**Background**

Firms that look after rooftop solar arrays lose yield to dust and bird droppings. Washing by hand is slow and puts people near the roof's edge. They need a tracked, radio-controlled robot that drives over framed panels and washes them, while its operator stands in a safe place.

**Goals**

- Wash a row of panels 1,040 mm wide in one pass, and cross the 20 mm gaps between panels.
- Work on wet glass sloping up to 20 degrees, and drive at 40 m/min on the level.
- Press on the glass with no more than 5 kPa, taken as the mean under the tracks.
- Run 3 hours on one charge, at 48 V and a mean draw of 350 W.
- Use no more than 6 litres of water a minute at 3 bar.
- Stop by itself at the array's edges, driving either way. Radio reach 200 m, with an emergency stop on the machine too.

**Constraints**

- Ready to work, it fits a roof lift's platform: 1,450 x 1,450 mm, and 400 mm high. Mass at most 70 kg.
- It separates without tools, so that two people can carry it. Each carrying point takes 300 N.
- Outdoor, wet use; IP65.
- Water comes at up to 6 bar from a hose with a DN 7.2 plug. The hose may pull with 250 N.
- The safety rope's bridle ends in two ISO 3266 M8 eye bolts. One leg may pull with 1,200 N.
- 100 robots a year, at a middle price for professional equipment.
- The maker is a small sheet-metal and machining workshop. It can pay for two moulds at most, and its fitters work with hand tools.

# The design

**What the slope and the lift leave me**

I start with the climb. My unit estimates are 16 kg for each track with its motor, 10 for the middle, 7 for the battery and 13 for the brush head: 62 kg. My target mass is 58 kg, so I size the drive for the heavier figure. On 20 degrees the weight pulls with 62 x 9.81 x sin 20° = 208 N. I add 50 N for the trailing hose and 40 N for rolling, and get about 300 N, or 150 N a track.

The brush has to cover 1,040 mm, so it is the widest thing on the machine. It goes ahead of the tracks, where it can be wider than they are. A second brush behind would clean twice, but another 13 kg makes 75 kg, over the limit. One roller it is: nine bought segments of 130 mm, 1,170 mm in all and 170 mm across.

Behind it stand two track units, 634 mm between centres, joined by two stainless cross tubes of 30 x 1.5 mm. The box sits between the tracks, with its top at 296 mm.

**Tracks that can't slip on their wheels**

A smooth belt driven by friction is the cheap choice. At a peak of 48 N m, the pull at the belt's cords is 48 / 0.1045 = 460 N. With a wet friction of 0.2 over half a turn, the tight run pulls 1.87 times as hard as the slack one. That needs 530 N in the slack run and puts 1.5 kN on the bearings. So I buy a corded polyurethane belt with 93 lugs down its middle. A 30-tooth disc in the drive wheel pushes them, and drive and brake no longer depend on tension.

Each wheel is two like halves of glass-filled nylon, back to back on a 4 mm aluminium disc. Four wheels take eight halves, or 800 a year, which earns the first mould. Their chamfers form the groove for the lugs, and the mould's draft gives the rim its crown. Besides the hubs, only the disc differs: toothed in the drive wheel, plain in the idler. Six steel sleeves carry the torque from the hub, 48 / 0.0375 / 6 = 213 N each, and keep the hub screws' preload off the nylon.

The second mould makes the tread, soft chloroprene 6 mm thick, bonded to the belt. Eight acetal rollers a side, 61 mm apart, carry the belt between the wheels. A 20 mm gap lies under one roller at most. They are unsprung, which keeps them simple and leaves only the tread to soften frame edges.

Each track has a 200 W, 3,000 rpm motor with a 45:1 gearbox. The motor's 0.64 N m becomes 24 N m at about 84% efficiency; the climb needs 150 x 0.1045 = 16 N m, or 19 N m if the brush drags back with 70 N. One turn moves 30 lugs of 21.9 mm, so 66.7 rpm gives 43.8 m/min. The spring brake holds 1 x 45 = 45 N m, against 13.5 N m from weight and hose on the slope.

The gearbox shouldn't carry the belt's pull. The drive hub therefore has its own bearings, a 6907 in the motor flange and a 6204 on a stub axle outside. The output shaft only turns the hub, by a 6 x 6 x 45 key. Over its 39 mm straight length and 2.5 mm height in the hub, the key sees 4,800 / 97.5 = 49 MPa at peak. The stub axle floats 1 mm each way on its screws, takes its line from the turning wheel, and is then dowelled. Four long screws free the gearmotor. The two motor tails stand 120 mm apart, enough to draw out a 65 mm shaft.

The idler's axle has flats that slide in slots. Two M8 screws pull it forward over 25 mm, with 10 mm more slot for a stretched belt.

**A brush that rides on the glass**

Rigidly fixed, the brush would dig in at every frame edge. I hang the head from two pins ahead of the idlers. It leans by its own weight on two depth screws, 54 mm below the pins: 127 N x 150 / 54 = about 350 N. It can rise 20 degrees. One turn of the screws lowers the brush by nearly 4 mm, and I want 15 to 20 mm of bristle bent. Two star knobs keep the head on. They tighten on sleeves, so the head still floats. With the knobs, plugs and hose off, it lifts away by its carry tube.

A motor in line with the roller is the obvious drive. From the idle end at 645 mm to the drive plate at 625, plus a 30 mm shaft and a 185 mm gearmotor, it makes 1,485 mm, too wide for the lift. So the gearmotor sits above the roller and inboard. A universal joint, a cross shaft and an 06B chain with 19 teeth on each sprocket bring the power to the end. It gives 180 W through 12:1, which is 250 rpm and 6 N m, or 70 N at the bristle tips. The roller's bearings slide in slots to set the chain.

The hood's front rail is also the spray bar. Six 110-degree nozzles, 200 mm apart, throw fans about 320 mm wide at the glass, and still 220 mm with 20 mm of bristle bent, so they overlap.

**Keeping water and electrics apart**

The hose comes in at the top, in the middle, where it trails freely. A joint inside the box would leak on to the boards one day. One brass inlet therefore runs right through the box inside a welded duct, and the valve hangs in the open below. A 250 N hose pull, 59 mm above the duct, bends the shank to 250 x 59 / 479 = 31 MPa. If the 14.5 mm relief at its foot took it all, it would see 64 MPa; brass C360 yields at 124 MPa or more. The back nut's preload comes on top and is to be worked out.

The battery lies in front, and the boards lie behind a bulkhead. Each room has its own folded cover on foam seals and a drain. Current goes through a 20 A fuse, the switch and a contactor to three driver boards. The stop button drops the contactor and lets the brakes fall, whatever the controller does. Motor leads plug into the floor, and the head's leads into the front wall.

Four ultrasonic sensors look down for edges. The front pair is 468 mm ahead of the idlers and 43 mm outside the tracks. At 0.73 m/s, braking at an assumed 1.5 m/s² after 0.1 s takes 250 mm. The rear pair is only 90 mm behind the drive axles. Reversing is therefore held to 20 m/min, which takes 70 mm on the level. Between the tracks that pair would miss a side edge, and a track could run off when the robot reverses askew. It sits on ears of the outer plates instead, 19 mm outside the tracks. Askew or straight, the sensor then meets the edge first, and the 70 mm end before the track gets there.

**Making and building a hundred a year**

Side plates, tray, covers and hood are laser-cut aluminium, folded and welded where needed, then powder-coated. That needs no tooling. Hubs and axles are turned, and handle ends are printed in nylon. Bearings, chain, gearmotors, switchgear and fittings are bought.

The fitters press the drive wheel into its flange bearing before the gearmotor goes in, so that an anvil can back the inner ring. Idler, rollers and outer plate follow, then the belt, and after it the rear edge sensor. The sensor's ear reaches no farther out than the wheel's rim, so the belt slides past it. The cross tubes join the tracks, and the chassis screws draw the tube clamps shut. Head, battery and covers come last.

**Against the brief**

- Panel width: met, 1,170 mm of brush. Gaps of 20 mm: met by the roller pitch; the ride over frame edges is to be tested.
- Slope: the torque is there, 19 of 24 N m straight up. Turning adds some 92 N of scrub a track at a friction of 0.59 and makes it 29 N m, under the 48 N m peak, so turns must be short. Grip is to be tested, as wet glass must give a friction of about 0.46, or 0.59 while the brush drags back with 70 N. If it gives less, the tread's rubber and grooves must change.
- Speed: met, 43.8 m/min.
- Pressure: met as a mean, 58 x 9.81 / (2 x 0.12 x 0.69) = 3.4 kPa, or 3.7 at 62 kg. The overhanging head loads the front more, and that peak is to be measured.
- Running time: 48 x 25 / 350 = 3.4 h by calculation; to be tested, also with an aged pack, as 3 hours take 88% of the rated charge.
- Water: met, 6 x 0.8 = 4.8 l/min at 3 bar. The 6 bar is to be proof-tested.
- Edges: met by calculation on the level, driving either way. Both pairs look down outside the tracks, and the robot stops in 250 of 468 mm forwards and in 70 of 90 mm in reverse. Down 20 degrees, a friction of 0.46 leaves 0.89 m/s² for braking: 374 mm forwards, but 96 in reverse, a miss. The controller must hold reversing to 15 m/min there, which takes 60 mm. Stopping distances are to be tested on wet glass.
- Radio reach: to be tested. The emergency stop is on the machine, but out on the array only the remote's stop can be reached.
- Size: met, about 1,315 x 1,315 x 350 mm.
- Mass: met, 58 kg planned and 62 by summed estimates; to be weighed.
- Carrying: met without tools. Without its head the robot puts about 240 N on each side handle. With the head on, it is just over 300 N, so the head comes off first.
- Carrying points at 300 N: to be proof-loaded.
- IP65: to be tested, above all at the cover seals.
- Hose: the plug fits, and the pull uses about half the inlet's yield at most, before preload. The duct's welds are to be tested with 250 N.
- Rope: the M8 threads are in the rear hook plates. The rope pulls across the eye bolts, so their collars must sit hard on the plates. But ISO 3266 rates them only up to 45 degrees off their axis. The hook plates must turn the threads toward the rope, or the buyer must name a bolt rated for this pull; this is still open. The 1,200 N is to be proof-loaded.
- Moulds: met, two.
- Hand tools: enough for screws and dowels. Bearings and clinch parts need a press, which the maker has yet to confirm.
- Price: not costed; parts and hours are to be priced before release.

design.py (build123d, millimetres) builds the pieces and their assembly, and ends with product, the parts list, where each made piece names the folder of its shop programs. Its other words: bodies: what moves as one, the first standing still; joins: how the copies of a body hold; joints: a tree, each at 0 in the pose drawn; stops: copies that meet at the end of a range; couples: gears, screws, belts and cables; rolls: how it runs on the floor; order: each copy with the way it comes from, and how far; show: about six seconds of the product at work; along: threaded on before the wire is fixed; yearly: how many are made in a year; spec: the ratings, loads, sizes and flows of such a product; drives: what moves each axis; harnesses: wires and cables with their ends, holds and runs, cut to length; tolerances: datums, sizes and fits that matter, by piece. Part 1 of 4:

FILE: design.py
"""Tracked solar panel cleaning robot: two track units, a centre box and a hooked-on roller brush head.

x is to the right, y forward from the rear axle, z up from the glass.
"""
from functools import cache
from math import acos, atan2, cos, degrees, hypot, pi, radians, sin, tan

from build123d import *


# ---------------------------------------------------------------- standard sizes
PITCH = {3: 0.5, 4: 0.7, 5: 0.8, 6: 1, 8: 1.25}  # ISO 261 coarse threads
CLEAR = {3: 3.4, 4: 4.5, 5: 5.5, 6: 6.6, 8: 9}  # ISO 273 clearance holes
HEADS = {  # across, high, hexagon socket
    "ISO4762": {3: (5.5, 3, 2.5), 4: (7, 4, 3), 5: (8.5, 5, 4), 6: (10, 6, 5), 8: (13, 8, 6)},
    "ISO7380": {4: (7.6, 2.2, 2.5), 5: (9.5, 2.75, 3), 6: (10.5, 3.3, 4)},
    "ISO4017": {6: (10, 4, 0), 8: (13, 5.3, 0)},
}
NUTS = {4: (7, 3.2, 5), 5: (8, 4.7, 6.2), 6: (10, 5.2, 7), 8: (13, 6.8, 9.2)}  # ISO 10511: across flats, hexagon, height
BEARINGS = {"6204": (20, 47, 14, 28.6), "6907": (35, 55, 10, 42), "6000": (10, 26, 8, 15.1)}  # sealed, stainless: bore, outside, width, inner ring
G_INLET, G_INLET_PITCH, G_INLET_CORE = 16.662, 1.337, 15.25  # ISO 228 G3/8
G_EIGHTH, G_EIGHTH_PITCH = 9.728, 0.907  # ISO 228 G1/8
DRILL_POINT, CENTRE_DEPTH = 140, 3
PRESS = {"aluminium": 0.02, "acetal": 0.12, "shaft": 0.01, "key": 0.02}  # interference of the press fits

# ---------------------------------------------------------------- tracks and wheels
WHEELBASE, TRACK_X, TRACK_W = 690, 317, 120
WHEEL_R, BELT_T, TREAD_T = 103, 3, 6
AXLE_Z = WHEEL_R + BELT_T + TREAD_T
COG_BASE, COG_TIP, COG_H = (14, 17), (8.5, 11.5), 7  # lugs inside the belt, which guide and drive it: long, wide
WHEEL_TEETH, RUN_PITCHES = 30, 31.5  # pitches of the lugs round a wheel, and from axle to axle
DISC_T, DISC_TOOTH_ROOT, DISC_TOOTH_TIP, DISC_WINDOW = 4, 11.4, 7, (66, 32, 64)  # between a wheel's halves; window: radius, width, degrees
TREAD_ROWS, CROSS_GROOVE, LONG_GROOVE = 26, (4, 3), (3, 1)  # grooves: wide, deep
WHEEL_WALL, WHEEL_DRAFT, WHEEL_RIBS, RIB_T = 3.5, 0.55, 6, 2.6
GROOVE_R, GROOVE_FLOOR, GROOVE_MOUTH = 94, 4, 7.5  # each half's share of the guide groove
RING_R, RING_H, RIM_SCREW_R, RIM_SCREW_ANGLES = 48, 16, 78, (60, 180, 300)
WEB_Z = DISC_T / 2 + WHEEL_WALL
HUB_D, HUB_HALF, HUB_BORE = 56, 59, 41
HUB_FLANGE_D, HUB_FLANGE_T, HUB_SCREW_R = 88, 10, 37.5
JOURNAL_END, NECK_END, KEYED_END = -49, -32, -9  # along the drive hub
HUB_PLAY = 0.5  # the drive hub lies between its own two bearings, so the gearmotor pulls out on its four screws
AXLE_D, AXLE_FLATS, AXLE_HALF, SPACER_D = 20, 16, 93, 26
AXLE_FIT = AXLE_D - 0.02
ROLLER_D, ROLLER_BORE, ROLLER_PITCH, FIRST_ROLLER = 50, 24, 61, 124
ROLLER_WAIST_D, ROLLER_WAIST_W, ROLLER_THREAD = 32, 28, 13  # the belt's lugs pass in the waist
ROLLER_AXLE_D = BEARINGS["6000"][0] - 0.02
ROLLER_Y = [FIRST_ROLLER + k * ROLLER_PITCH for k in range(8)]
ROLLER_Z = BELT_T + TREAD_T + ROLLER_D / 2

# ---------------------------------------------------------------- track frames
PLATE_T, FRAME_HALF = 5, 69  # the side plates stand FRAME_HALF each side of the belt's middle
INNER_X, OUTER_X = TRACK_X - FRAME_HALF - PLATE_T, TRACK_X + FRAME_HALF
ROLLER_RING, ROLLER_PLAY = 2, 1  # the bearings slide on the axle between two rings: at 60 C the acetal has grown by half of the play
ROLLER_HALF = FRAME_HALF - ROLLER_RING - ROLLER_PLAY / 2
PLATE_TOP, FINGER_R = 141, 13
BAR, BAR_WALL, BAR_FROM, BAR_TO = 20, 2, -34, 734
STUB_FLANGE_D, STUB_FLANGE_T, STUB_BOLT_Y = 66, 8, 24
STUB_BOLT_HOLE, DOWEL_D, DOWEL_L = 8, 4, 12  # the stub axle takes its line from the gearbox's shaft, and is then pinned there
STUB_DOWELS = [(i * 14, -19) for i in (-1, 1)]
TENSION_RANGE, STRETCH, TENSION_X = (-25, 0), 10, 84  # from slack to taut; the slots go on for a belt that has stretched
LUG_Y, LUG_T, LUG_H, LUG_HOLE = 720, 12, 18, 8.5
FLATS_FROM = FRAME_HALF - 0.2
TUBE_D, TUBE_WALL, TUBE_Y, TUBE_Z, PLUG_HEAD = 30, 2, (128, 545), 97, 3
CROSS_TUBE_WALL = 1.5
SHIM_T = 1  # peeled or doubled until the tracks run parallel
TUBE_END = OUTER_X - SHIM_T
CLAMP_T, CLAMP_HALF, CLAMP_TOP, CLAMP_SCREW_Y, CLAMP_BOLT = 25, 29, 29, 22, (13, -24)
CLAMP_BOTTOM, CLAMP_SLIT, CLAMP_BORE, CLAMP_THREAD = -32, 2, TUBE_D + 0.1, 14
HOOK_T, HOOK_W, HOOK_OUT, HOOK_Z, HOOK_ANGLE, HOOK_SCREW, KNOB_R = 10, 34, 118, 186, 35, 46, 60
PIN_D, PIN_L, PIN_HEAD_D, PIN_HEAD_H, PIN_FLATS, PIN_THREAD = 16, 22, 21, 8, 18, 17
HOOK_X, HOOK_LEAD = INNER_X - HOOK_T, 3  # the bevel leads the brush head in
GRIP_Y, GRIP_Z, GRIP_SPAN, GRIP_OUT, GRIP_D, GRIP_CLEAR, GRIP_SOCKET = 342, 92, 300, 50, 20, 200, 18  # carrying handles
GRIP_SEAT, SLEEVE_D, SLEEVE_WASHER, WIDE_WASHER = 20, 10, 1.6, 18  # steel sleeves carry the screws' preload through nylon handles and wheels

# ---------------------------------------------------------------- track gearmotors (80 mm frame)
GEAR_SIDE, GEAR_L, GEAR_OFFSET, GEAR_BOLTS, GEAR_PILOT = 80, 50, 15, 66, 40
MOTOR_FLANGE_T, MOTOR_L, TAIL_L, ELBOW_FROM_TAIL, ELBOW_ANGLE = 10, 85, 38, 13, 22
OUTPUT_D, OUTPUT_L, OUTPUT_KEY, OUTPUT_KEY_Z = 20, 65, (6, 45), 40  # DIN 6885 key: side, length
GREASE_PLUG = (12, -20)
FLANGE_T, FLANGE_BOLT = 20, (50, -6)
GEAR_HOLES = [(i * GEAR_BOLTS / 2, GEAR_OFFSET + j * GEAR_BOLTS / 2) for i in (-1, 1) for j in (-1, 1)]
FLANGE_HOLES = [(i * FLANGE_BOLT[0], FLANGE_BOLT[1]) for i in (-1, 1)]

# ---------------------------------------------------------------- centre box
SHEET_T, SEAM_GAP = 2, 0.15
BOX_X, BOX_REAR, BOX_FRONT, BOX_SEAM, COVER_GAP = 220, 110, 584, 358, 6
BOX_TOP, BOX_SHOULDER, BOX_TOP_X, REAR_SLOPE, FRONT_SLOPE = 296, 264, 170, 75, 26
BEARER_T, BEARER_W = 4, 58
TRAY_Z = TUBE_Z + CLAMP_TOP + BEARER_T
FLOOR_Z, TRAY_TOP = TRAY_Z + SHEET_T, 204
SEAL_T, SEAL_W = 6, 22  # closed-cell foam with a slip skin, drawn unsqueezed
SEAL_GAP = 0.7 * SEAL_T
FLARE_H, FLARE_ANGLE = 14, 15  # the covers' side skirts flare, and ride on to the seals
COVER_SLIDE, COVER_SLOT = 10, 6.5  # a cover drops over its slack thumb screws, and slides toward the seam against its end seal
TRAY_IN = SHEET_T + SEAL_GAP
TRAY_X, TRAY_REAR, TRAY_FRONT = BOX_X - TRAY_IN, BOX_REAR + TRAY_IN, BOX_FRONT - TRAY_IN
COVER_SCREW_Y, COVER_SCREW_Z = {"rear": (165, 315), "front": (410, 535)}, 168
ARCH_W, DUCT_D, DUCT_BORE = 50, 30, 18
DUCT_TOP, DUCT_FOOT = BOX_TOP - TRAY_IN - SHEET_T, TRAY_Z - 4
VALVE_Z, VALVE_PORT, BACKNUT = DUCT_FOOT - 10, 13, (24, 6)  # the valve hangs in the open under the box
UNION_X, UNION_Z, UNION_TAB_W, UNION_Y = 0, 66, 44, TUBE_Y[1] + BEARER_W / 2  # where the head's hose plugs in
BULKHEAD_Y = BOX_SEAM - ARCH_W / 2 + 4
HANDLE_L, HANDLE_W, HANDLE_H, HANDLE_BAR, HANDLE_SCREWS, HANDLE_SEAT, HANDLE_UP = 162, 26, 33, 13, 132, 12, 18
BOSS_D, BOSS_L, BOSS_THREAD = 25, 18, 11
INLET_D, INLET_HEAD, INLET_BORE, INLET_FLATS, COUPLER_H = 24, 22, 10, 21, 40
INLET_L, INLET_SHANK = DUCT_TOP - VALVE_Z + VALVE_PORT - 2, DUCT_BORE - 0.4
INLET_THREAD, INLET_RELIEF, INLET_TAP, INLET_TAP_DRILL = 26, (14.5, 3), 11, 14  # relief: across, long

# ---------------------------------------------------------------- inside the box
BATTERY, BATTERY_Y, BATTERY_SOCKET, PAD_T, PAD_GAP = (280, 130, 114), 454, (-42, 92), 8, 6
STRAP_W, STRAP_STUD_X, PAD_X, PAD_L, STOP_L, STOP_LEG = 24, 161, 122, 100, 100, 15
POST_H = BATTERY[2] + PAD_GAP
DRIVER, DRIVER_AT = (90, 70), {"left": (-125, 162), "right": (-25, 162), "brush": (75, 162)}
CONTROL, CONTROL_AT = (130, 72), (-90, 292)
BOARD_T, BOARD_EDGE, BOARD_CORNER, STANDOFF_D, STANDOFF_H = 1.6, 5, 2, 4.2, 10
MOTOR_PINS = ["+5V", "GND", "ENC_A", "ENC_B", "MOTOR_A", "BRAKE_FEED", "BRAKE_COIL", "MOTOR_B"]
LINK_PINS = ["GND", "PWM_A", "PWM_B", "ENABLE", "RELEASE", "CURRENT", "ENC_A", "ENC_B", "VOLTS"]
LINK_UNUSED = {"left": [], "right": ["VOLTS"], "brush": ["RELEASE", "ENC_A", "ENC_B", "VOLTS"]}
LINK_PLUGS = {"left": ("J2", -36), "right": ("J3", -6), "brush": ("J4", 36)}  # on the control board's rear edge
EDGE_PLUGS = [("J5", (-44, -2)), ("J6", (-56, -16)), ("J7", (-44, 22)), ("J8", (-56, 10))]  # rear right and left, front right and left
BOARD_Z = TRAY_Z + STANDOFF_H
UNITS = {  # middle, body, and where one of its two studs stands from the middle
    "Fuse block": ((85, 232), (100, 40, 32), (57, 0)),
    "Contactor": ((178, 268), (42, 42, 52), (0, 28)),
    "Converter": ((92, 304), (58, 44, 22), (36, 0)),
    "Receiver": ((12, 294), (30, 44, 16), (0, 29)),
    "Main fuse": ((195, 458), (20, 70, 40), (0, 42)),
}
TERMINALS = {  # wire entries in each unit's top, from its middle
    "Fuse block": {"left": [(-42, -14), (-34, -14)], "right": [(-21, -14), (-13, -14)], "brush": [(0, -14), (8, -14)],
                   "converter": [(-42, 14), (-34, 14)], "always": [(14, 14)], "switched": [(42, -14)], "minus": [(42, 14)]},
    "Contactor": {"in": [(12, 12)], "tap": [(-10, 12)], "out": [(12, -12)], "coil": [(-14, -12), (-14, -4)]},
    "Main fuse": {"in": [(0, -27)], "out": [(0, 27)]},
}
FUSES = {"Fuse block": [(-38, 0), (-17, 0), (4, 0), (25, 0)], "Main fuse": [(0, 0)]}
UNIT_FOOT, TIE_H = 3, 5
MOTOR_SOCKET_AT, SENSOR_SOCKET_AT, VALVE_GLAND_AT = {"left": (-165, 238), "right": (-65, 238)}, (196, 200), (60, 360)
DRAINS_AT = [(-175, 400), (150, 170)]  # condensate leaves each room
SOCKET_OUT, SOCKET_IN = 9, 10
GROMMET_X, GROMMET_Z, GROMMET_HOLE, GROMMET_BORE = {"power": 189, "signals": -189, "valve": 38}, 192, 34, 28
PANEL_Z = 158
PANEL = {"stop": (-184, 12), "left sensor": (-56, 12), "right sensor": (-26, 12), "vent": (22, 12),
         "socket": (68, 16), "aerial": (122, 12), "switch": (178, 22)}  # front wall: x, thread
STOP_AT, STOP_BOX, STOP_STUD, STOP_SHELF_Z = (-115, 632), (56, 56, 52), 35, 180  # the stop button faces up, 35 above the treads
PANEL_NUTS = {12: (17, 3), 16: (20, 3), 22: (27, 4)}  # across flats, thick
MOTOR_CABLE_D, SENSOR_CABLE_D, BRUSH_CABLE_D, HOSE_D = 7.5, 4.3, 6.1, 10

# ---------------------------------------------------------------- edge sensors
# Both pairs look down outside the tracks, to see side edges too. The front pair rides ahead of the spray, 468 before the idlers. The rear
# pair is 90 behind the drive axles: enough to stop in from 20 m/min, to which the controller limits reversing.
SENSOR, SENSOR_EYE, SENSOR_HOLES, SENSOR_LEAD = (30, 22, 11), -8, [(-10, 17), (10, 17)], (19, 17, 5.5)  # long, high, thick
FRONT_SENSOR, REAR_SENSOR = (415, 1150, 100), (OUTER_X + PLATE_T, -82, 130)

# ---------------------------------------------------------------- brush head
BRUSH, BRUSH_R, SEGMENT_L, SEGMENTS, CORE_D = (973, 85), 85, 130, 9, 56
END_X, FLOAT_RANGE = 620, (-10, 20)
HOOD_T, HOOD_HALF, HOOD_TOP_HALF, HOOD_TOP, HOOD_SHOULDER, HOOD_EDGE = 1.5, 120, 38, 184, 146, 98
RAIL_Z, RAIL_WALL, RAIL_END_L, RAIL_THREAD = 134, 4, 20, 13
RAIL_HALF = END_X - RAIL_END_L
RAIL_Y = [BRUSH[0] + i * (HOOD_HALF + BAR / 2) for i in (-1, 1)]
RAIL_SCREW_X = [-575, -345, -115, 115, 345, 575]
SPLASH_SCREW_X, SKIRT_SCREW_Z = [-588 + 168 * k for k in range(8)], 110
SPLASH_L, SPLASH_T, SPLASH_H, SPLASH_CLAMP = 1200, 3, 28, (12, 8)
HEAD_PLAY, KNOB_SLEEVE = 1, (12, 8)  # the knobs tighten on sleeves and leave the head free to rise
DEPTH_LUG_Y, DEPTH_Z, DEPTH_HEAD, DEPTH_L, DEPTH_TURNS = 790, 132, 13, 35, 8  # it rests on two screws, a turn of which lowers the brush 3.7
CHEEK_X = HOOK_X - HEAD_PLAY
BRACKET_X, CARRY, CARRY_D = CHEEK_X - PLATE_T, (804, 254), 30
FOOT_L, FOOT_LEG, FOOT_T, FOOT_SCREWS, FOOT_SCREW_OUT = 64, 20, 3, 44, 12
SHAFT_SIDE, SHAFT_WALL, SHAFT_HALF, CROSS_BOLT_X, SPIGOT_L = 30, 2, 614, 604, 35
SPIGOT_D, CROSS_BOLT_HOLE = SHAFT_SIDE - 2 * SHAFT_WALL - 0.2, 6.2
END_DISC_T, END_RING_T = 3, 10  # foam rings, squeezed by 3, take up the segments' tolerance and swelling
END_DISC_X = CROSS_BOLT_X - WIDE_WASHER / 2 - END_DISC_T
JOURNAL_D, CROSS_SHAFT_D, SMALL_KEY = 15, 20, (5, 16)
CHAIN_PITCH, CHAIN_LINKS, CHAIN_ROLLER, TEETH, CHAIN_ANGLE = 9.525, 50, 6.35, 19, 47  # ISO 606 06B
CHAIN_CENTRES, CHAIN_TAKE_UP = (CHAIN_LINKS - TEETH) / 2 * CHAIN_PITCH, 4
PITCH_R = CHAIN_PITCH / 2 / sin(pi / TEETH)
SPROCKET_X, SPROCKET_L, SPROCKET_HUB, TOOTH_W = 647, 19, 45, 5.3
CASE_T, CASE_HALF, CASE_END, CASE_CORNER, CASE_DEPTH = 1.5, 42, 44, 24, 45  # chain cover
BLOCK, BLOCK_L, BLOCK_AT, BLOCK_SIDE_SCREWS, BLOCK_FOOT_SCREWS = 12, 72, 96, 56, 28
UNIT_BOLTS, UNIT_FLANGE, UNIT_H = 53, 6.5, 18.5  # UFL002 flange bearing
BRUSH_MOTOR_D, REDUCER_L, BRUSH_MOTOR_L, REDUCER_PILOT, REDUCER_BOLT_R, BRUSH_OUTPUT_L = 60, 55, 130, 32, 24, 30
COUPLING_D, COUPLING_L, COUPLING_CROSS, COUPLING_KEY = 30, 64, 10, 22  # universal joint; its bores end, and its keys lie, so far from the middle
NOZZLE_X, FEED_X, ELBOW_PORT = [-500, -300, -100, 100, 300, 500], 85, (-20, 0, 16)  # 320 wide fans at the glass
TAB_X, TAB_W, TAB_H, TAB_T = [-570, -200, 200, 570], 20, 22, 3
JUNCTION, JUNCTION_X, JUNCTION_STUD = (52, 36, 42), 160, 25
SPOUT_L, LEAD_ANGLE, LEAD_FROM_TAIL = 12, 35, 10  # glands on the junction box and the brush motor


def polar(centre, r, angle):
    return centre[0] + r * cos(radians(angle)), centre[1] + r * sin(radians(angle))


REAR_PIN, PIVOT = (-HOOK_OUT, HOOK_Z), (WHEELBASE + HOOK_OUT, HOOK_Z)
EARS = [(REAR_PIN, HOOK_ANGLE), (PIVOT, 180 - HOOK_ANGLE)]
KNOB = polar(PIVOT, KNOB_R, 180 - HOOK_ANGLE)
CROSS = polar(BRUSH, CHAIN_CENTRES, 180 - CHAIN_ANGLE)  # axis of the brush motor and cross shaft
HOOD_ANGLE = degrees(atan2(HOOD_TOP - HOOD_SHOULDER, HOOD_HALF - HOOD_TOP_HALF))
COUPLING_X, SHAFT_END_X = BRACKET_X + BRUSH_OUTPUT_L + 1 + COUPLING_CROSS, SPROCKET_X + SPROCKET_L
SPROCKET_KEY_X, CROSS_SHOULDERS = SPROCKET_X + 9, (COUPLING_X + COUPLING_L / 2 + 1, END_X - UNIT_H - 1.5)
CROSS_UNIT_HOLES = [polar(CROSS, i * UNIT_BOLTS / 2, HOOD_ANGLE) for i in (-1, 1)]
BRUSH_UNIT_HOLES = [polar(BRUSH, i * UNIT_BOLTS / 2, 90 - CHAIN_ANGLE) for i in (-1, 1)]
HUB_HOLES = [polar((0, 0), HUB_SCREW_R, 360 * k / WHEEL_RIBS) for k in range(WHEEL_RIBS)]
RIM_HOLES = [polar((0, 0), RIM_SCREW_R, angle) for angle in RIM_SCREW_ANGLES]
FRONT_SENSOR_HOLES, REAR_SENSOR_HOLES = ([(y + dy, z + dz) for dy, dz in SENSOR_HOLES] for _, y, z in (FRONT_SENSOR, REAR_SENSOR))
BOTTOM = (Align.CENTER, Align.CENTER, Align.MIN)


def on_chain(along, aside):
    """A place on the drive end plate, measured from the cross shaft toward the brush."""
    return polar(polar(CROSS, along, -CHAIN_ANGLE), aside, 90 - CHAIN_ANGLE)


def board_holes(size):
    return [(i * (size[0] / 2 - BOARD_EDGE), j * (size[1] / 2 - BOARD_EDGE)) for i in (-1, 1) for j in (-1, 1)]


def link_net(driver, signal):
    """What a driver's signal is called on the control board."""
    return signal if signal == "GND" else f"{driver.upper()}_{signal}"


def unit_studs(name):
    (x, y), _, (dx, dy) = UNITS[name]
    return [(x + i * dx, y + i * dy) for i in (-1, 1)]


def handle_seat(end):
    """The place on a cover's end slope, a little above the shoulder, where its handle stands."""
    y, run, way = (BOX_REAR, REAR_SLOPE, 1) if end == "rear" else (BOX_FRONT, FRONT_SLOPE, -1)
    angle = degrees(atan2(BOX_TOP - BOX_SHOULDER, run))
    return Location((0, y, BOX_SHOULDER), (way * angle, 0, 0)) * Pos(0, way * HANDLE_UP, 0)


BLOCK_HOLES = [on_chain(BLOCK_AT + i * BLOCK_FOOT_SCREWS / 2, j * (CASE_HALF - CASE_T - BLOCK / 2)) for j in (-1, 1) for i in (-1, 1)]
BOARD_POSTS = [(x + dx, y + dy) for size, (x, y) in [*((DRIVER, at) for at in DRIVER_AT.values()), (CONTROL, CONTROL_AT)]
               for dx, dy in board_holes(size)]


# ================================================================ sketches and features
def outline(corners):
    """A face through corners (x, y) or (x, y, radius)."""
    points, arcs = [Vector(*c[:2]) for c in corners], []
    for k, corner in enumerate(corners):
        p = points[k]
        if len(corner) < 3:
            arcs.append([p])
            continue
        back, on = (points[k - 1] - p).normalized(), (points[(k + 1) % len(points)] - p).normalized()
        r, half = corner[2], acos(back.dot(on)) / 2
        arcs.append([p + back * r / tan(half), p + (back + on).normalized() * (r / sin(half) - r), p + on * r / tan(half)])
    edges = []
    for k, arc in enumerate(arcs):
        edges.append(Edge.make_line(arcs[k - 1][-1], arc[0]))
        if len(arc) > 1:
            edges.append(Edge.make_three_point_arc(*arc))
    face = Face(Wire(edges))
    return face if face.normal_at().Z > 0 else outline(corners[::-1])


def turned(corners):
    """Half the section of a round piece about Z, through (diameter, z) or (diameter, z, chamfer)."""
    points, out = [Vector(c[0] / 2, c[1]) for c in corners], []
    for k, corner in enumerate(corners):
        p, beside = points[k], (points[k - 1], points[(k + 1) % len(points)])
        out += [p + (q - p).normalized() * corner[2] for q in beside] if len(corner) > 2 else [p]
    return Plane.XZ * outline([(p.X, p.Y) for p in out])


def strip(path, t, r=None):
    """The section of a bent strip: thickness t to the left of path, inside radius r."""
    r, points, near, far = r or t, [Vector(*p) for p in path], [], []
    for k, p in enumerate(points):
        come = (p - points[k - 1] if k else points[1] - p).normalized()
        go = (points[k + 1] - p).normalized() if k + 1 < len(points) else come
        q = p + Vector(0, 0, 1).cross(come + go) * t / (1 + come.dot(go))
        turn = come.cross(go).Z
        radii = [(), ()] if abs(turn) < 1e-9 else [(r + t,), (r,)][::1 if turn > 0 else -1]
        near.append((p.X, p.Y, *radii[0]))
        far.append((q.X, q.Y, *radii[1]))
    return outline(near + far[::-1])


def folded(facets, bends, t):
    """A box folded from one sheet. facets: the corners of each outer face; bends: the pairs that hang together, at a radius of t.
    Other neighbours meet in a corner seam that is welded shut and dressed; it is drawn open."""
    facets = [[Vector(*p) for p in f] for f in facets]
    middles = [sum(f, Vector()) / len(f) for f in facets]
    centre = sum(middles, Vector()) / len(middles)
    normals = [(f[1] - f[0]).cross(f[2] - f[1]).normalized() for f in facets]
    normals = [n if n.dot(centre - m) > 0 else -n for n, m in zip(normals, middles)]
    solids, edges = [], {}
    for i, facet in enumerate(facets):
        sides = []
        for a, b in zip(facet, facet[1:] + facet[:1]):
            j = next((j for j, f in enumerate(facets) if j != i and a in f and b in f), None)
            inward = normals[i].cross(b - a).normalized()
            inward *= 1 if inward.dot(middles[i] - a) > 0 else -1
            half = 0 if j is None else tan(acos(normals[i].dot(normals[j])) / 2)
            sides.append((inward, 0 if j is None else 2 * t * half if (i, j) in bends or (j, i) in bends else t * half + SEAM_GAP, j))
        corners = []
        for k, p in enumerate(facet):
            (u, du, _), (v, dv, _) = sides[k - 1], sides[k]
            c = u.dot(v)
            corners.append(p + (u * (du - c * dv) + v * (dv - c * du)) / (1 - c * c))
        edges |= {(i, side[2]): (corners[k], corners[(k + 1) % len(facet)]) for k, side in enumerate(sides)}
        solids.append(Solid.extrude(Face(Wire.make_polygon(corners)), normals[i] * t))
    for i, j in bends:
        n, along, start = normals[i], normals[i].cross(normals[j]).normalized(), edges[i, j][0]
        spans = [sorted((p - start).dot(along) for p in edges[pair]) for pair in ((i, j), (j, i))]
        a, b = start + along * max(s[0] for s in spans), start + along * min(s[1] for s in spans)
        a, b = (p + along * way * t * (sum(any((q - p).length < 4 * t for q in f) for f in facets) > 2) for p, way in ((a, 1), (b, -1)))  # corner relief
        section = Face(Wire.make_polygon([a, b, b + n * t, a + n * t]))
        solids.append(Solid.revolve(section, degrees(acos(n.dot(normals[j]))), Axis(a + n * 2 * t, along)))
    return solids[0].fuse(*solids[1:]).clean()


def holes(d, places):
    """Round holes in the open sketch."""
    with Locations(*places):
        Circle(d / 2, mode=Mode.SUBTRACT)


def drill(d, depth, at, along):
    """A through hole, counterbore or through thread in the open part."""
    add(Solid.make_cylinder(d / 2, depth, Plane(at, z_dir=along)), mode=Mode.SUBTRACT)


def tap(d, depth, at, along):
    """A blind thread in the open part, drilled three pitches deeper."""
    core, deep = d - PITCH[d], depth + 3 * PITCH[d]
    point = core / 2 / tan(radians(DRILL_POINT / 2))
    section = turned([(0, 0), (d, 0), (d, depth), (core, depth), (core, deep), (0, deep + point)])
    revolve(Plane(at, z_dir=along) * section, Axis(at, along), mode=Mode.SUBTRACT)


def bearing_seat(size, housing):
    return BEARINGS[size][1] - PRESS[housing], BEARINGS[size][2]


def centre_hole(z, way):
    """For the lathe's and the grinder's 60 degree centre, in an end face on the Z axis."""
    revolve(turned([(0, z), (2 * CENTRE_DEPTH * tan(pi / 6), z), (0, z + way * CENTRE_DEPTH)]), mode=Mode.SUBTRACT)


def key_seat(shaft_d, key, z):
    """DIN 6885 seat in a shaft along Z, open toward +X."""
    side, length = key
    with BuildSketch(Plane((key_floor(shaft_d, side), 0, z), x_dir=(0, 0, 1), z_dir=(1, 0, 0)), mode=Mode.PRIVATE) as seat:
        SlotCenterToCenter(length - side, side - PRESS["key"])
    extrude(seat.sketch, side, mode=Mode.SUBTRACT)


def key_floor(shaft_d, side):
    return shaft_d / 2 - {5: 3, 6: 3.5}[side]


def keyway_top(shaft_d, side):
    return key_floor(shaft_d, side) + side + 0.3


def keyway(shaft_d, side, z0, z1):
    """DIN 6885 keyway in a hub along Z, toward +X."""
    with Locations((0, 0, z0)):
        Box(keyway_top(shaft_d, side), side, z1 - z0, align=(Align.MIN, Align.CENTER, Align.MIN), mode=Mode.SUBTRACT)


def hexagon(flats, z=0):
    return Pos(0, 0, z) * outline([polar((0, 0), flats / 2 / cos(pi / 6), 60 * k) for k in range(6)])


def ring(d, bore, z0, z1):
    return turned([(bore, z0), (d, z0), (d, z1), (bore, z1)])


def square_tube(side, wall):
    with BuildSketch(mode=Mode.PRIVATE) as section:
        Rectangle(side, side)
        Rectangle(side - 2 * wall, side - 2 * wall, mode=Mode.SUBTRACT)
    return section.sketch


def round_the_wheels(section):
    """Sweeps a section of (radius, z) along the track's loop, in the open part."""
    face = Plane.XZ * outline(section)
    for turn in (0, 180):
        wheel = Rot(0, 0, turn) * Pos(WHEELBASE / 2, 0, 0)
        revolve(wheel * Rot(0, 0, -90) * face, Axis(wheel.position, (0, 0, 1)), 180)
        extrude(wheel * Rot(0, 0, 90) * face, WHEELBASE, dir=-wheel.position.normalized())


# ================================================================ standard parts
@cache
def make_screw(kind, d, length):
    across, high, socket = HEADS[kind][d]
    with BuildPart() as screw:
        revolve(turned([(0, -length), (d, -length, d / 10), (d, 0), (0, 0)]))
        if kind == "ISO4017":
            extrude(hexagon(across), high)
        elif kind == "ISO4762":
            revolve(turned([(0, 0), (across, 0), (across, high, d / 10), (0, high)]))
        else:
            with BuildSketch(Plane.XZ):
                with BuildLine():
                    Polyline((0.36 * d, high), (0, high), (0, 0), (across / 2, 0), (across / 2, 0.15 * high))
                    RadiusArc((0.36 * d, high), (across / 2, 0.15 * high), 0.6 * across)
                make_face()
            revolve()
        if socket:
            extrude(hexagon(socket, 0.45 * high), high, mode=Mode.SUBTRACT)
    return screw.part


@cache
def make_set_screw(d, length):
    with BuildPart() as screw:
        revolve(turned([(0, -length), (d, -length, 0.12 * d), (d, 0), (0, 0)]))
        extrude(hexagon(d / 2, -0.4 * d), d, mode=Mode.SUBTRACT)
    return screw.part


@cache
def make_thumb_screw():
    with BuildPart() as screw:
        revolve(turned([(0, -14), (5, -14, 0.5), (5, 0), (20, 0, 0.5), (20, 4, 0.5), (0, 4)]))
    return screw.part


@cache
def make_nut(d):
    flats, thick, high = NUTS[d]
    with BuildPart() as nut:
        extrude(hexagon(flats), thick)
        revolve(turned([(0, thick), (0.94 * flats, thick), (0.8 * flats, high), (0, high)]))
        Hole(d / 2)
    return nut.part


@cache
def make_plain_nut(d, flats, thick):
    with BuildPart() as nut:
        extrude(hexagon(flats), thick)
        Hole(d / 2)
    return nut.part


def make_panel_nut(d):
    return make_plain_nut(d, *PANEL_NUTS[d])


@cache
def make_coach_bolt():
    """DIN 603 M6x20: its square neck can't turn in a slot."""
    with BuildPart() as bolt:
        revolve(turned([(0, -20), (6, -20, 0.6), (6, 0), (16, 0), (16, 0.8), (12, 2.4), (6, 3.4), (0, 3.4)]))
        with Locations((0, 0, -2)):
            Box(6.2, 6.2, 4)
    return bolt.part


@cache
def make_depth_screw():
    with BuildPart() as screw:
        revolve(turned([(0, -DEPTH_L), (8, -DEPTH_L, 0.8), (8, 0), (13, 0), (13, DEPTH_HEAD - 2), (7, DEPTH_HEAD), (0, DEPTH_HEAD)]))
        extrude(hexagon(14), 5)
    return screw.part


@cache
def make_wing_nut():
    with BuildPart() as nut:
        Cone(6, 4.8, 7.8, align=BOTTOM)
        for i in (-1, 1):
            extrude(Plane.XZ * outline([(i * 4, 2.8), (i * 5.5, 2.8), (i * 15, 10), (i * 15, 14), (i * 10, 15.6), (i * 4, 7.8)]), 1.2, both=True)
        Hole(3)
    return nut.part


@cache
def make_clinch_nut():
    """The sheet flows into its knurl and undercut, which are drawn plain"""
    with BuildPart() as nut:
        revolve(turned([(5, -0.9), (6.4, -0.9), (6.4, 0), (8.7, 0), (8.7, 2), (6, 2), (6, 10.3, 1), (0, 10.3), (0, 7), (5, 7)]))
    return nut.part


@cache
def make_standoff():
    """Its hexagon head sinks flush into the sheet, which flows into an undercut; drawn plain"""
    with BuildPart() as standoff:
        Cylinder(STANDOFF_D / 2, STANDOFF_H, align=BOTTOM)
        drill(3, 5, (0, 0, STANDOFF_H), (0, 0, -1))
    return standoff.part


@cache
def make_plain(d, bore, length):
    """Washers, rings and studs."""
    with BuildPart() as part:
        revolve(ring(d, bore, 0, length))
    return part.part


@cache
def make_bearing_ring(size, inner):
    bore, outside, width, between = BEARINGS[size]
    with BuildPart() as race:
        if inner:
            revolve(turned([(bore, 0, 0.3), (between, 0), (between, width), (bore, width, 0.3)]))
        else:
            revolve(turned([(between + 0.6, 0), (outside, 0, 0.3), (outside, width, 0.3), (between + 0.6, width)]))
            for z in (0, width - 0.3):  # the seals lie a little below the faces
                revolve(ring(outside - (between - bore) * 0.8, 0, z, z + 0.3), mode=Mode.SUBTRACT)
    return race.part


@cache
def make_key(side, length):
    with BuildPart() as key:
        with BuildSketch(Plane((0, 0, 0), x_dir=(0, 0, 1), z_dir=(1, 0, 0))):
            SlotOverall(length, side)
        extrude(amount=side)
    return key.part


# ================================================================ track unit
@cache
def make_track_belt():
    step, pitch, end = 360 / WHEEL_TEETH, WHEELBASE / RUN_PITCHES, WHEELBASE / 2
    with BuildPart() as cog:
        for size, r in ((COG_BASE, WHEEL_R + 0.01), (COG_TIP, WHEEL_R - COG_H)):
            with BuildSketch(Plane.XZ.offset(-r)):
                Rectangle(*size)
        loft(ruled=True)
    with BuildPart() as belt:
        round_the_wheels([(WHEEL_R + t, i * TRACK_W / 2) for t, i in ((0, -1), (0, 1), (BELT_T, 1), (BELT_T, -1))])
        with Locations(*[Pos(-end, 0) * Rot(0, 0, k * step) for k in range(WHEEL_TEETH // 2 + 1)],
                       *[Pos(end, 0) * Rot(0, 0, -(k + 0.5) * step) for k in range(WHEEL_TEETH // 2)],
                       *[Pos((k + 1) * pitch - end, 0) * Rot(0, 0, turn) for k in range(int(RUN_PITCHES)) for turn in (0, 180)]):
            add(cog.part)
    return belt.part


@cache
def make_tread():
    wide, deep = LONG_GROOVE
    z = TRACK_W / 6
    with BuildPart() as tread:
        half = [(WHEEL_R + BELT_T, TRACK_W / 2), (AXLE_Z, TRACK_W / 2), (AXLE_Z, z + wide / 2), (AXLE_Z - deep, z + wide / 4),
                (AXLE_Z - deep, z - wide / 4), (AXLE_Z, z - wide / 2)]
        round_the_wheels(half + [(r, -z) for r, z in half[::-1]])
        pitch, rows = 2 * (WHEELBASE + pi * AXLE_Z) / TREAD_ROWS, []
        for k in range(TREAD_ROWS // 2):
            run = (WHEELBASE % pitch) / 2 + k * pitch
            place = Pos(min(run, WHEELBASE) - WHEELBASE / 2, 0) * Rot(0, 0, -degrees(max(run - WHEELBASE, 0) / AXLE_Z)) * Pos(0, AXLE_Z)
            rows += [place, Rot(0, 0, 180) * place]
        with Locations(*rows):
            Box(CROSS_GROOVE[0], 2 * CROSS_GROOVE[1], TRACK_W, mode=Mode.SUBTRACT)
    return tread.part


@cache
def make_wheel_half():
    """Two halves, back to back on a disc, make a wheel; the draft of their rims is its crown."""
    w, top, lean = WHEEL_WALL, (TRACK_W - DISC_T) / 2, tan(radians(WHEEL_DRAFT))
    crown = (top - GROOVE_MOUTH) * lean
    with BuildPart() as half:
        revolve(Plane.XZ * outline([
            (HUB_D / 2 + 0.1, 0), (GROOVE_R - 0.1, 0), (GROOVE_R, GROOVE_FLOOR, 1), (WHEEL_R, GROOVE_MOUTH), (WHEEL_R - crown, top, 1),
            (WHEEL_R - 4 + crown, top, 1), (WHEEL_R - 4, GROOVE_MOUTH + 2, 1.5), (GROOVE_R - w, GROOVE_FLOOR + 2.4, 1.5),
            (GROOVE_R - w - 0.2, w, 1), (RING_R + RIB_T, w, 1), (RING_R + RIB_T - 0.3, RING_H), (RING_R + 0.3, RING_H), (RING_R, w, 1),
            (HUB_D / 2 + 0.1, w)]))
        for k in range(WHEEL_RIBS):
            with BuildPart(mode=Mode.PRIVATE) as rib:
                flank = [(RIB_T / 2 + 2, 0), (RIB_T / 2 + 2, w), (RIB_T / 2, w, 1.5), (RIB_T / 2 - top * lean, top)]
                extrude(Plane.YZ * outline(flank + [(-y, *rest) for y, *rest in flank[::-1]]), WHEEL_R)
                extrude(Plane.XZ * outline([(RING_R + 1, 2), (GROOVE_R - 2, 2), (GROOVE_R - 2, 5), (WHEEL_R - 2, 9), (WHEEL_R - 2, top - 6),
                                            (WHEEL_R - 8, top - 6, 2), (WHEEL_R - 18, RING_H - 2, 15), (RING_R + 1, RING_H - 2)]),
                        RIB_T, both=True, mode=Mode.INTERSECT)
            add(Rot(0, 0, 360 * (k + 0.5) / WHEEL_RIBS) * rib.part)
        for d, places in ((SLEEVE_D + 0.6, HUB_HOLES), (CLEAR[6] + 0.4, RIM_HOLES)):
            with Locations(*places):
                Cone(d / 2, d / 2 + 0.05, w, align=BOTTOM, mode=Mode.SUBTRACT)
    return half.part


def make_wheel_disc(rim):
    r, wide, span = DISC_WINDOW
    with BuildPart() as disc:
        with BuildSketch():
            add(rim)
            holes(HUB_D + 0.2, [(0, 0)])
            holes(SLEEVE_D + 0.2, HUB_HOLES)
            holes(CLEAR[6] + 1, RIM_HOLES)
            for angle in RIM_SCREW_ANGLES:
                with BuildLine(mode=Mode.PRIVATE):
                    path = CenterArc((0, 0), r, angle + 60 - span / 2, span)
                SlotArc(path, wide, mode=Mode.SUBTRACT)
        extrude(amount=DISC_T / 2, both=True)
    return disc.part


@cache
def make_idler_disc():
    return make_wheel_disc(Face(Wire.make_circle(GROOVE_R)))


@cache
def make_track_sprocket():
    """Its teeth stand in the drive wheel's groove, between the belt's lugs; six steel sleeves drive it from the hub"""
    flank = [(GROOVE_R, DISC_TOOTH_ROOT / 2, 2), (WHEEL_R - 1, DISC_TOOTH_TIP / 2, 2)]
    tooth = [(x, -y, r) for x, y, r in flank] + flank[::-1]
    return make_wheel_disc(outline([(*polar((0, 0), hypot(x, y), degrees(atan2(y, x)) + 360 * k / WHEEL_TEETH), r)
                                    for k in range(WHEEL_TEETH) for x, y, r in tooth]))


def hub_section(inner_end):
    """The flange, wheel seat and outer 6204 seat that both hubs share."""
    seat, width = bearing_seat("6204", "aluminium")
    z0, z1 = -WEB_Z - HUB_FLANGE_T, -WEB_Z
    return turned([(HUB_D, z0), (HUB_FLANGE_D, z0, 0.5), (HUB_FLANGE_D, z1, 0.5), (HUB_D, z1), (HUB_D, HUB_HALF, 1),
                   (seat, HUB_HALF, 0.5), (seat, HUB_HALF - width), (HUB_BORE, HUB_HALF - width), *inner_end])


@cache
def make_drive_hub():
    journal = BEARINGS["6907"][0] + PRESS["shaft"]
    with BuildPart() as hub:
        revolve(hub_section([(HUB_BORE, KEYED_END), (OUTPUT_D, KEYED_END), (OUTPUT_D, -HUB_HALF, 0.5), (journal, -HUB_HALF, 0.5),
                             (journal, JOURNAL_END), (40, JOURNAL_END), (40, NECK_END), (HUB_D, NECK_END, 2)]))
        keyway(OUTPUT_D, OUTPUT_KEY[0], -HUB_HALF, KEYED_END)
        with Locations(*HUB_HOLES):
            Hole(3)  # M6
    return hub.part


@cache
def make_idler_hub():
    seat, width = bearing_seat("6204", "aluminium")
    with BuildPart() as hub:
        revolve(hub_section([(HUB_BORE, width - HUB_HALF), (seat, width - HUB_HALF), (seat, -HUB_HALF, 0.5), (HUB_D, -HUB_HALF, 1)]))
        with Locations(*HUB_HOLES):
            Hole(3)  # M6
    return hub.part


@cache
def make_idler_axle():
    with BuildPart() as axle:
        revolve(turned([(0, -AXLE_HALF), (AXLE_FIT, -AXLE_HALF, 1), (AXLE_FIT, AXLE_HALF, 1), (0, AXLE_HALF)]))
        for i in (-1, 1):
            centre_hole(i * AXLE_HALF, -i)
            with Locations(*[(0, j * AXLE_D / 2, i * AXLE_HALF) for j in (-1, 1)]):
                Box(AXLE_D, AXLE_D - AXLE_FLATS, 2 * (AXLE_HALF - FLATS_FROM), mode=Mode.SUBTRACT)
            drill(8, AXLE_D, (AXLE_D / 2, 0, i * TENSION_X), (-1, 0, 0))  # M8
    return axle.part


@cache
def make_axle_spacer():
    length = FLATS_FROM - HUB_HALF
    with BuildPart() as spacer:
        revolve(turned([(AXLE_D + 0.2, 0, 0.3), (SPACER_D, 0, 0.3), (SPACER_D, length, 0.3), (AXLE_D + 0.2, length, 0.3)]))
    return spacer.part


@cache
def make_stub_axle():
    bore, _, width, _ = BEARINGS["6204"]
    shoulder, end = FRAME_HALF - HUB_HALF - HUB_PLAY, FRAME_HALF - HUB_HALF + width + 1
    with BuildPart() as stub:
        revolve(turned([(0, 0), (STUB_FLANGE_D, 0, 0.5), (STUB_FLANGE_D, STUB_FLANGE_T, 1), (SPACER_D, STUB_FLANGE_T), (SPACER_D, shoulder),
                        (bore - 0.02, shoulder), (bore - 0.02, end, 1), (0, end)]))
        with Locations((-STUB_BOLT_Y, 0), (STUB_BOLT_Y, 0)):
            Hole(3)  # M6
        with Locations(*STUB_DOWELS):
            Hole(DOWEL_D / 2)
    return stub.part


@cache
def make_motor_flange():
    seat, width = bearing_seat("6907", "aluminium")
    side = [(42, -34, 8), (60, -15, 8), (60, 3, 8), (42, 18, 10), (42, 57, 8), (24, 57, 8), (18, 36, 10)]
    with BuildPart() as flange:
        extrude(outline(side + [(-x, y, r) for x, y, r in side[::-1]]), FLANGE_T)
        revolve(turned([(0, 0), (GEAR_PILOT, 0), (GEAR_PILOT, FLANGE_T - width - 2), (seat - 6, FLANGE_T - width - 2), (seat - 6, FLANGE_T - width),
                        (seat, FLANGE_T - width), (seat, FLANGE_T - 0.5), (seat + 1, FLANGE_T), (0, FLANGE_T)]), mode=Mode.SUBTRACT)
        with Locations(*GEAR_HOLES, *FLANGE_HOLES):
            Hole(3)  # M6
    return flange.part


@cache
def make_road_roller():
    seat, width = bearing_seat("6000", "acetal")
    half = [(ROLLER_WAIST_D, ROLLER_WAIST_W / 2), (ROLLER_D, ROLLER_WAIST_W / 2), (ROLLER_D, ROLLER_HALF, 1.5),
            (seat, ROLLER_HALF, 0.5), (seat, ROLLER_HALF - width), (ROLLER_BORE, ROLLER_HALF - width)]
    with BuildPart() as roller:
        revolve(turned(half + [(d, -z, *c) for d, z, *c in half[::-1]]))
    return roller.part


@cache
def make_roller_axle():
    with BuildPart() as axle:
        revolve(turned([(0, -FRAME_HALF), (ROLLER_AXLE_D, -FRAME_HALF, 0.3), (ROLLER_AXLE_D, FRAME_HALF, 0.3), (0, FRAME_HALF)]))
        for i in (-1, 1):
            tap(6, ROLLER_THREAD, (0, 0, i * FRAME_HALF), (0, 0, -i))
    return axle.part


def fingers():
    """The scalloped lower edge of a side plate, from rear to front."""
    corners = []
    for y in ROLLER_Y:
        corners += [(y - 12, ROLLER_Z - FINGER_R, 12), (y + 12, ROLLER_Z - FINGER_R, 12), (y + ROLLER_PITCH / 2, 84, 5)]
    return [(ROLLER_Y[0] - 34, 92, 20), *corners[:-1], (ROLLER_Y[-1] + 34, 92, 20)]


def side_plate_openings(windows):
    """What both side plates share, in the open sketch."""
    holes(CLEAR[6], [(y, ROLLER_Z) for y in ROLLER_Y])
    with Locations((WHEELBASE + (TENSION_RANGE[0] + STRETCH) / 2, AXLE_Z)):
        RectangleRounded(AXLE_D + STRETCH - TENSION_RANGE[0], AXLE_FLATS + 0.3, 2.5, mode=Mode.SUBTRACT)
    for y in windows:
        add(outline([(y, 48, 5), (y + 21, 112, 5), (y - 21, 112, 5)]), mode=Mode.SUBTRACT)


@cache
def make_inner_plate():
    ear = [(88, PLATE_TOP, 20), (46, 172, 15), (-6, 174, 20), (-52, 250, 34), (-156, 208, 30), (-134, 158, 22), (-68, 164, 14)]
    with BuildPart() as plate:
        with BuildSketch():
            add(outline([*ear, (-66, 98, 30), (-38, 70, 30), (38, 70, 30), (64, 92, 20), *fingers(),
                         (630, 92, 20), (660, 72, 20), (736, 72, 20), (DEPTH_LUG_Y + LUG_T + 4, DEPTH_Z - 16, 8),
                         *[(WHEELBASE - y, z, r) for y, z, r in ear[-2::-1]]]))
            side_plate_openings(ROLLER_Y[1:-1])
            holes(GEAR_PILOT + 1, [(0, AXLE_Z)])
            holes(CLEAR[6], [(y, AXLE_Z + z) for y, z in GEAR_HOLES + FLANGE_HOLES])
            holes(TUBE_D + 1, [(y, TUBE_Z) for y in TUBE_Y])
            holes(CLEAR[6], [(y + i * CLAMP_BOLT[0], TUBE_Z + CLAMP_BOLT[1]) for y in TUBE_Y for i in (-1, 1)])
            holes(CLEAR[8], [polar(pin, r, angle) for pin, angle in EARS for r in (0, KNOB_R)])
            holes(CLEAR[6], [polar(pin, HOOK_SCREW, angle) for pin, angle in EARS])
        extrude(amount=PLATE_T)
    return plate.part


@cache
def make_outer_plate():
    with BuildPart() as plate:
        with BuildSketch():
            # the rear ear carries the edge sensor, and stays within the wheel's rim to let the belt slide past
            add(outline([(-97, 152, 7), (-97, 131, 7), (-56, 131, 12), (BAR_FROM - 2, 80, 26), (22, 80, 24), (44, 92, 20), *fingers(),
                         (BAR_TO, 92, 5), (BAR_TO, PLATE_TOP, 5), (44, PLATE_TOP, 20), (2, 156, 30)]))
            side_plate_openings(ROLLER_Y[2:-2])
            holes(STUB_BOLT_HOLE, [(i * STUB_BOLT_Y, AXLE_Z) for i in (-1, 1)])
            holes(DOWEL_D, [(y, AXLE_Z + z) for y, z in STUB_DOWELS])
            holes(CLEAR[6], [(GRIP_Y + i * GRIP_SPAN / 2, GRIP_Z) for i in (-1, 1)])
            holes(CLEAR[8], [(y, TUBE_Z) for y in TUBE_Y])
            holes(3, REAR_SENSOR_HOLES)  # M3
        extrude(amount=PLATE_T)
    return plate.part


@cache
def make_side_bar():
    with BuildPart() as bar:
        extrude(square_tube(BAR, BAR_WALL), BAR_TO - BAR_FROM)
    return bar.part


@cache
def make_bar_plug():
    """Grips by soft ribs, drawn as a plain shank"""
    with BuildPart() as plug:
        Box(BAR, BAR, 3, align=BOTTOM)
        chamfer(plug.edges().group_by(Axis.Z)[-1], 1.5)
        extrude(square_tube(BAR - 2 * BAR_WALL, 2), -11)
    return plug.part


@cache
def make_tension_lug():
    with BuildPart() as lug:
        Box(BAR, LUG_H, LUG_T, align=BOTTOM)
        Hole(LUG_HOLE / 2)
    return lug.part


@cache
def make_depth_lug():
    with BuildPart() as lug:
        Box(BAR, LUG_H, LUG_T, align=BOTTOM)
        Hole(4)  # M8
    return lug.part


def clamp_outline():
    return outline([(-CLAMP_HALF, CLAMP_BOTTOM, 8), (CLAMP_HALF, CLAMP_BOTTOM, 8), (CLAMP_HALF, CLAMP_TOP, 1), (-CLAMP_HALF, CLAMP_TOP, 1)])


@cache
def make_tube_clamp():
    with BuildPart() as clamp:
        with BuildSketch():
            add(clamp_outline())
            holes(CLAMP_BORE, [(0, 0)])
            holes(6, [(i * CLAMP_BOLT[0], CLAMP_BOLT[1]) for i in (-1, 1)])  # M6
        extrude(amount=CLAMP_T)
        chamfer(clamp.edges().filter_by(GeomType.CIRCLE).group_by(SortBy.RADIUS)[-1], 0.5)
        with Locations((CLAMP_HALF, 0, 0)):
            Box(2 * CLAMP_HALF, CLAMP_SLIT, CLAMP_T, align=BOTTOM, mode=Mode.SUBTRACT)
        tap(6, CLAMP_THREAD, (-CLAMP_SCREW_Y, CLAMP_TOP, CLAMP_T / 2), (0, -1, 0))
        tap(6, CLAMP_TOP + CLAMP_THREAD, (CLAMP_SCREW_Y, CLAMP_TOP, CLAMP_T / 2), (0, -1, 0))
        drill(CLEAR[6], CLAMP_TOP, (CLAMP_SCREW_Y, CLAMP_TOP, CLAMP_T / 2), (0, -1, 0))
    return clamp.part


def hook_outline():
    half = HOOK_W / 2
    return outline([(-half, -half, half - 1), (KNOB_R + half, -half, 8), (KNOB_R + half, half, 8), (-half, half, half - 1)])


@cache
def make_hook_plate():
    """In front its M8 thread takes a knob of the brush head. At the rear, behind the box and above the motors and their cables,
    it takes one of the two ISO 3266 M8 eye bolts of the safety rope's bridle."""
    with BuildPart() as plate:
        extrude(hook_outline(), HOOK_T)
        chamfer(plate.edges().group_by(Axis.Z)[-1], HOOK_LEAD)
        for d, x in ((CLEAR[8], 0), (6, HOOK_SCREW), (8, KNOB_R)):  # plain, M6, M8
            drill(d, HOOK_T, (x, 0, 0), (0, 0, 1))
    return plate.part

@cache
def make_hook_pin():
    top = PIN_L + PIN_HEAD_H
    with BuildPart() as pin:
        revolve(turned([(0, 0), (PIN_D, 0, 0.3), (PIN_D, PIN_L), (PIN_HEAD_D, PIN_L, 1), (PIN_HEAD_D, top, 1.5), (0, top)]))
        tap(8, PIN_THREAD, (0, 0, 0), (0, 0, 1))
        with Locations(*[(0, j * PIN_HEAD_D / 2, top) for j in (-1, 1)]):  # spanner flats
            Box(PIN_HEAD_D, PIN_HEAD_D - PIN_FLATS, 2 * PIN_HEAD_H, mode=Mode.SUBTRACT)
    return pin.part


@cache
def make_side_handle_end():
    reach, half = (GRIP_SPAN - GRIP_CLEAR) / 2, GRIP_D / 2 + 3
    with BuildPart() as end:
        extrude(Plane.XZ * outline([(-18, 0), (14, 0), (reach - 14, GRIP_OUT - half, 10), (reach, GRIP_OUT - half), (reach, GRIP_OUT + half),
                                    (22, GRIP_OUT + half, 20), (-18, 12, 12)]), half, both=True)
        fillet([e for e in end.edges() if abs(abs(e.center().Y) - half) < 0.01 and e.center().Z > 0.01 and e.center().X < reach - 0.01], 7)
        drill(GRIP_D + 0.2, GRIP_SOCKET, (reach, 0, GRIP_OUT), (-1, 0, 0))
        drill(SLEEVE_D + 0.3, GRIP_OUT, (0, 0, 0), (0, 0, 1))
        drill(WIDE_WASHER + 1, GRIP_OUT, (0, 0, GRIP_SEAT), (0, 0, 1))
    return end.part


@cache
def make_side_handle_tube():
    with BuildPart() as tube:
        revolve(ring(GRIP_D, GRIP_D - 2 * TUBE_WALL, -GRIP_CLEAR / 2 - GRIP_SOCKET, GRIP_CLEAR / 2 + GRIP_SOCKET))
    return tube.part


# ---------------------------------------------------------------- track gearmotor: mounting face on z = 0, output toward +z
MOTOR_BACK = -GEAR_L - MOTOR_FLANGE_T - MOTOR_L
MOTOR_TAIL = MOTOR_BACK - TAIL_L


def gear_frame():
    with BuildSketch(mode=Mode.PRIVATE) as frame:
        RectangleRounded(GEAR_SIDE, GEAR_SIDE, 6)
        with GridLocations(GEAR_BOLTS, GEAR_BOLTS, 2, 2):
            Circle(CLEAR[6] / 2, mode=Mode.SUBTRACT)
    return frame.sketch


@cache
def make_track_gearbox():
    with BuildPart() as case:
        extrude(Pos(0, GEAR_OFFSET) * gear_frame(), -GEAR_L)
        revolve(turned([(0, 0), (GEAR_PILOT - 0.04, 0), (GEAR_PILOT - 0.04, 10, 0.5), (0, 10)]))
        drill(OUTPUT_D + 0.1, 24, (0, 0, 10), (0, 0, -1))
        drill(48, 18, (0, 0, -14), (0, 0, -1))
        drill(62, GEAR_L - 30, (0, GEAR_OFFSET, -30), (0, 0, -1))
        for i in (-1, 1):  # M5 grease plugs
            drill(5, 10, (i * GEAR_SIDE / 2, *GREASE_PLUG), (-i, 0, 0))
    return case.part


@cache
def make_track_output():
    with BuildPart() as shaft:
        revolve(turned([(0, -19), (40.2, -19), (40.2, -29), (47, -29), (47, -14.1), (OUTPUT_D - 0.02, -14.1), (OUTPUT_D - 0.02, OUTPUT_L, 0.5), (0, OUTPUT_L)]))
        key_seat(OUTPUT_D, OUTPUT_KEY, OUTPUT_KEY_Z)
        tap(6, 16, (0, 0, OUTPUT_L), (0, 0, -1))
    return shaft.part


@cache
def make_track_stator():
    with BuildPart() as stator:
        extrude(Pos(0, 0, -GEAR_L) * gear_frame(), -MOTOR_FLANGE_T)
        front = -GEAR_L - MOTOR_FLANGE_T
        revolve(turned([(0, MOTOR_BACK), (GEAR_SIDE - 1, MOTOR_BACK, 1), (GEAR_SIDE - 1, front - 15), (GEAR_SIDE - 3, front - 14),
                        (GEAR_SIDE - 1, front - 13), (GEAR_SIDE - 1, front), (0, front)]))
        revolve(ring(51, 0, MOTOR_BACK + 8, front - 2), mode=Mode.SUBTRACT)
        Hole(5.05)
    return stator.part


@cache
def make_track_rotor():
    front, back = -GEAR_L - MOTOR_FLANGE_T - 2.1, MOTOR_BACK + 8.1
    with BuildPart() as rotor:  # tail shaft, commutator, armature and pinion
        revolve(turned([(0, MOTOR_TAIL + 4), (10, MOTOR_TAIL + 4), (10, back), (24, back), (24, back + 16), (50, back + 16), (50, front - 4),
                        (16, front - 4), (16, front), (10, front), (10, -19.2), (0, -19.2)]))
    return rotor.part


@cache
def make_track_brake():
    with BuildPart() as brake:
        revolve(turned([(10.2, MOTOR_BACK), (62.7, MOTOR_BACK), (62.7, MOTOR_BACK - 3), (50, MOTOR_BACK - 3), (50, MOTOR_BACK - 7),
                        (60.6, MOTOR_BACK - 7), (60.6, MOTOR_BACK - 26), (24, MOTOR_BACK - 26), (24, MOTOR_BACK - 7), (10.2, MOTOR_BACK - 7)]))
    return brake.part


@cache
def make_track_encoder():
    with BuildPart() as encoder:
        revolve(ring(44, 10.2, MOTOR_BACK - 34, MOTOR_BACK - 26))
    return encoder.part


@cache
def make_motor_cap():
    d = GEAR_SIDE + 1
    with BuildPart() as cap:
        revolve(turned([(0, MOTOR_TAIL), (30, MOTOR_TAIL), (32, MOTOR_TAIL + 1), (d, MOTOR_TAIL + 1, 2), (d, MOTOR_BACK, 0.5), (d - 6, MOTOR_BACK),
                        (d - 6, MOTOR_TAIL + 3), (0, MOTOR_TAIL + 3)]))
        for angle in (0, 180):
            with Locations((*polar((0, 0), 32, angle), MOTOR_TAIL + 3)):
                Cylinder(4.5, 8, align=BOTTOM)
            drill(5, 10, (*polar((0, 0), 32, angle), MOTOR_TAIL + 1), (0, 0, 1))  # M5
    return cap.part


@cache
def make_motor_elbow():
    """The swivelling gland of the motor's lead, on the cap's round side; its mouth looks along +X."""
    with BuildPart() as elbow:
        extrude(hexagon(17), 3)
        revolve(turned([(0, 3), (15, 3), (15, 19, 3), (0, 19)]))
        revolve(Plane((0, 0, 11), z_dir=(1, 0, 0)) * turned([(0, 0), (13, 0), (13, 9), (15.5, 9), (15.5, 18, 2), (0, 18)]), Axis((0, 0, 11), (1, 0, 0)))
    return elbow.part


# ================================================================ chassis and box
@cache
def make_cross_tube():
    with BuildPart() as tube:
        revolve(ring(TUBE_D, TUBE_D - 2 * CROSS_TUBE_WALL, PLUG_HEAD - TUBE_END, TUBE_END - PLUG_HEAD))
    return tube.part


@cache
def make_tube_plug():
    d = TUBE_D - 2 * CROSS_TUBE_WALL - 0.3
    with BuildPart() as plug:
        revolve(turned([(8, -16), (d, -16, 1), (d, -PLUG_HEAD), (TUBE_D - 1, -PLUG_HEAD), (TUBE_D - 1, 0, 1), (8, 0)]))  # M8
    return plug.part


@cache
def make_tray():
    plan = [(-TRAY_X, TRAY_REAR), (TRAY_X, TRAY_REAR), (TRAY_X, TRAY_FRONT), (-TRAY_X, TRAY_FRONT)]
    walls = [[(*a, TRAY_Z), (*b, TRAY_Z), (*b, TRAY_TOP), (*a, TRAY_TOP)] for a, b in zip(plan, plan[1:] + plan[:1])]
    with BuildPart() as tray:
        add(folded([[(*p, TRAY_Z) for p in plan], *walls], [(0, k) for k in range(1, 5)], SHEET_T))
        with BuildSketch(Plane.XY.offset(TRAY_Z)):
            for d, places in [(STANDOFF_D, BOARD_POSTS), (4, [p for name in UNITS for p in unit_studs(name)]), (22.4, MOTOR_SOCKET_AT.values()),
                              (6, [(i * STRAP_STUD_X, BATTERY_Y) for i in (-1, 1)]), (DUCT_D + 0.4, [(0, BOX_SEAM)]),
                              (12.4, [*DRAINS_AT, VALVE_GLAND_AT, *[(i * SENSOR_SOCKET_AT[0], SENSOR_SOCKET_AT[1]) for i in (-1, 1)]])]:
                with Locations(*places):
                    Circle(d / 2)
        extrude(amount=SHEET_T, mode=Mode.SUBTRACT)
        for x, d in PANEL.values():
            drill(d + 0.4, SHEET_T, (x, TRAY_FRONT, PANEL_Z), (0, -1, 0))
        for y in sum(COVER_SCREW_Y.values(), ()):
            drill(6.4, 2 * TRAY_X, (-TRAY_X, y, COVER_SCREW_Z), (1, 0, 0))  # M5 clinch nuts
    return tray.part
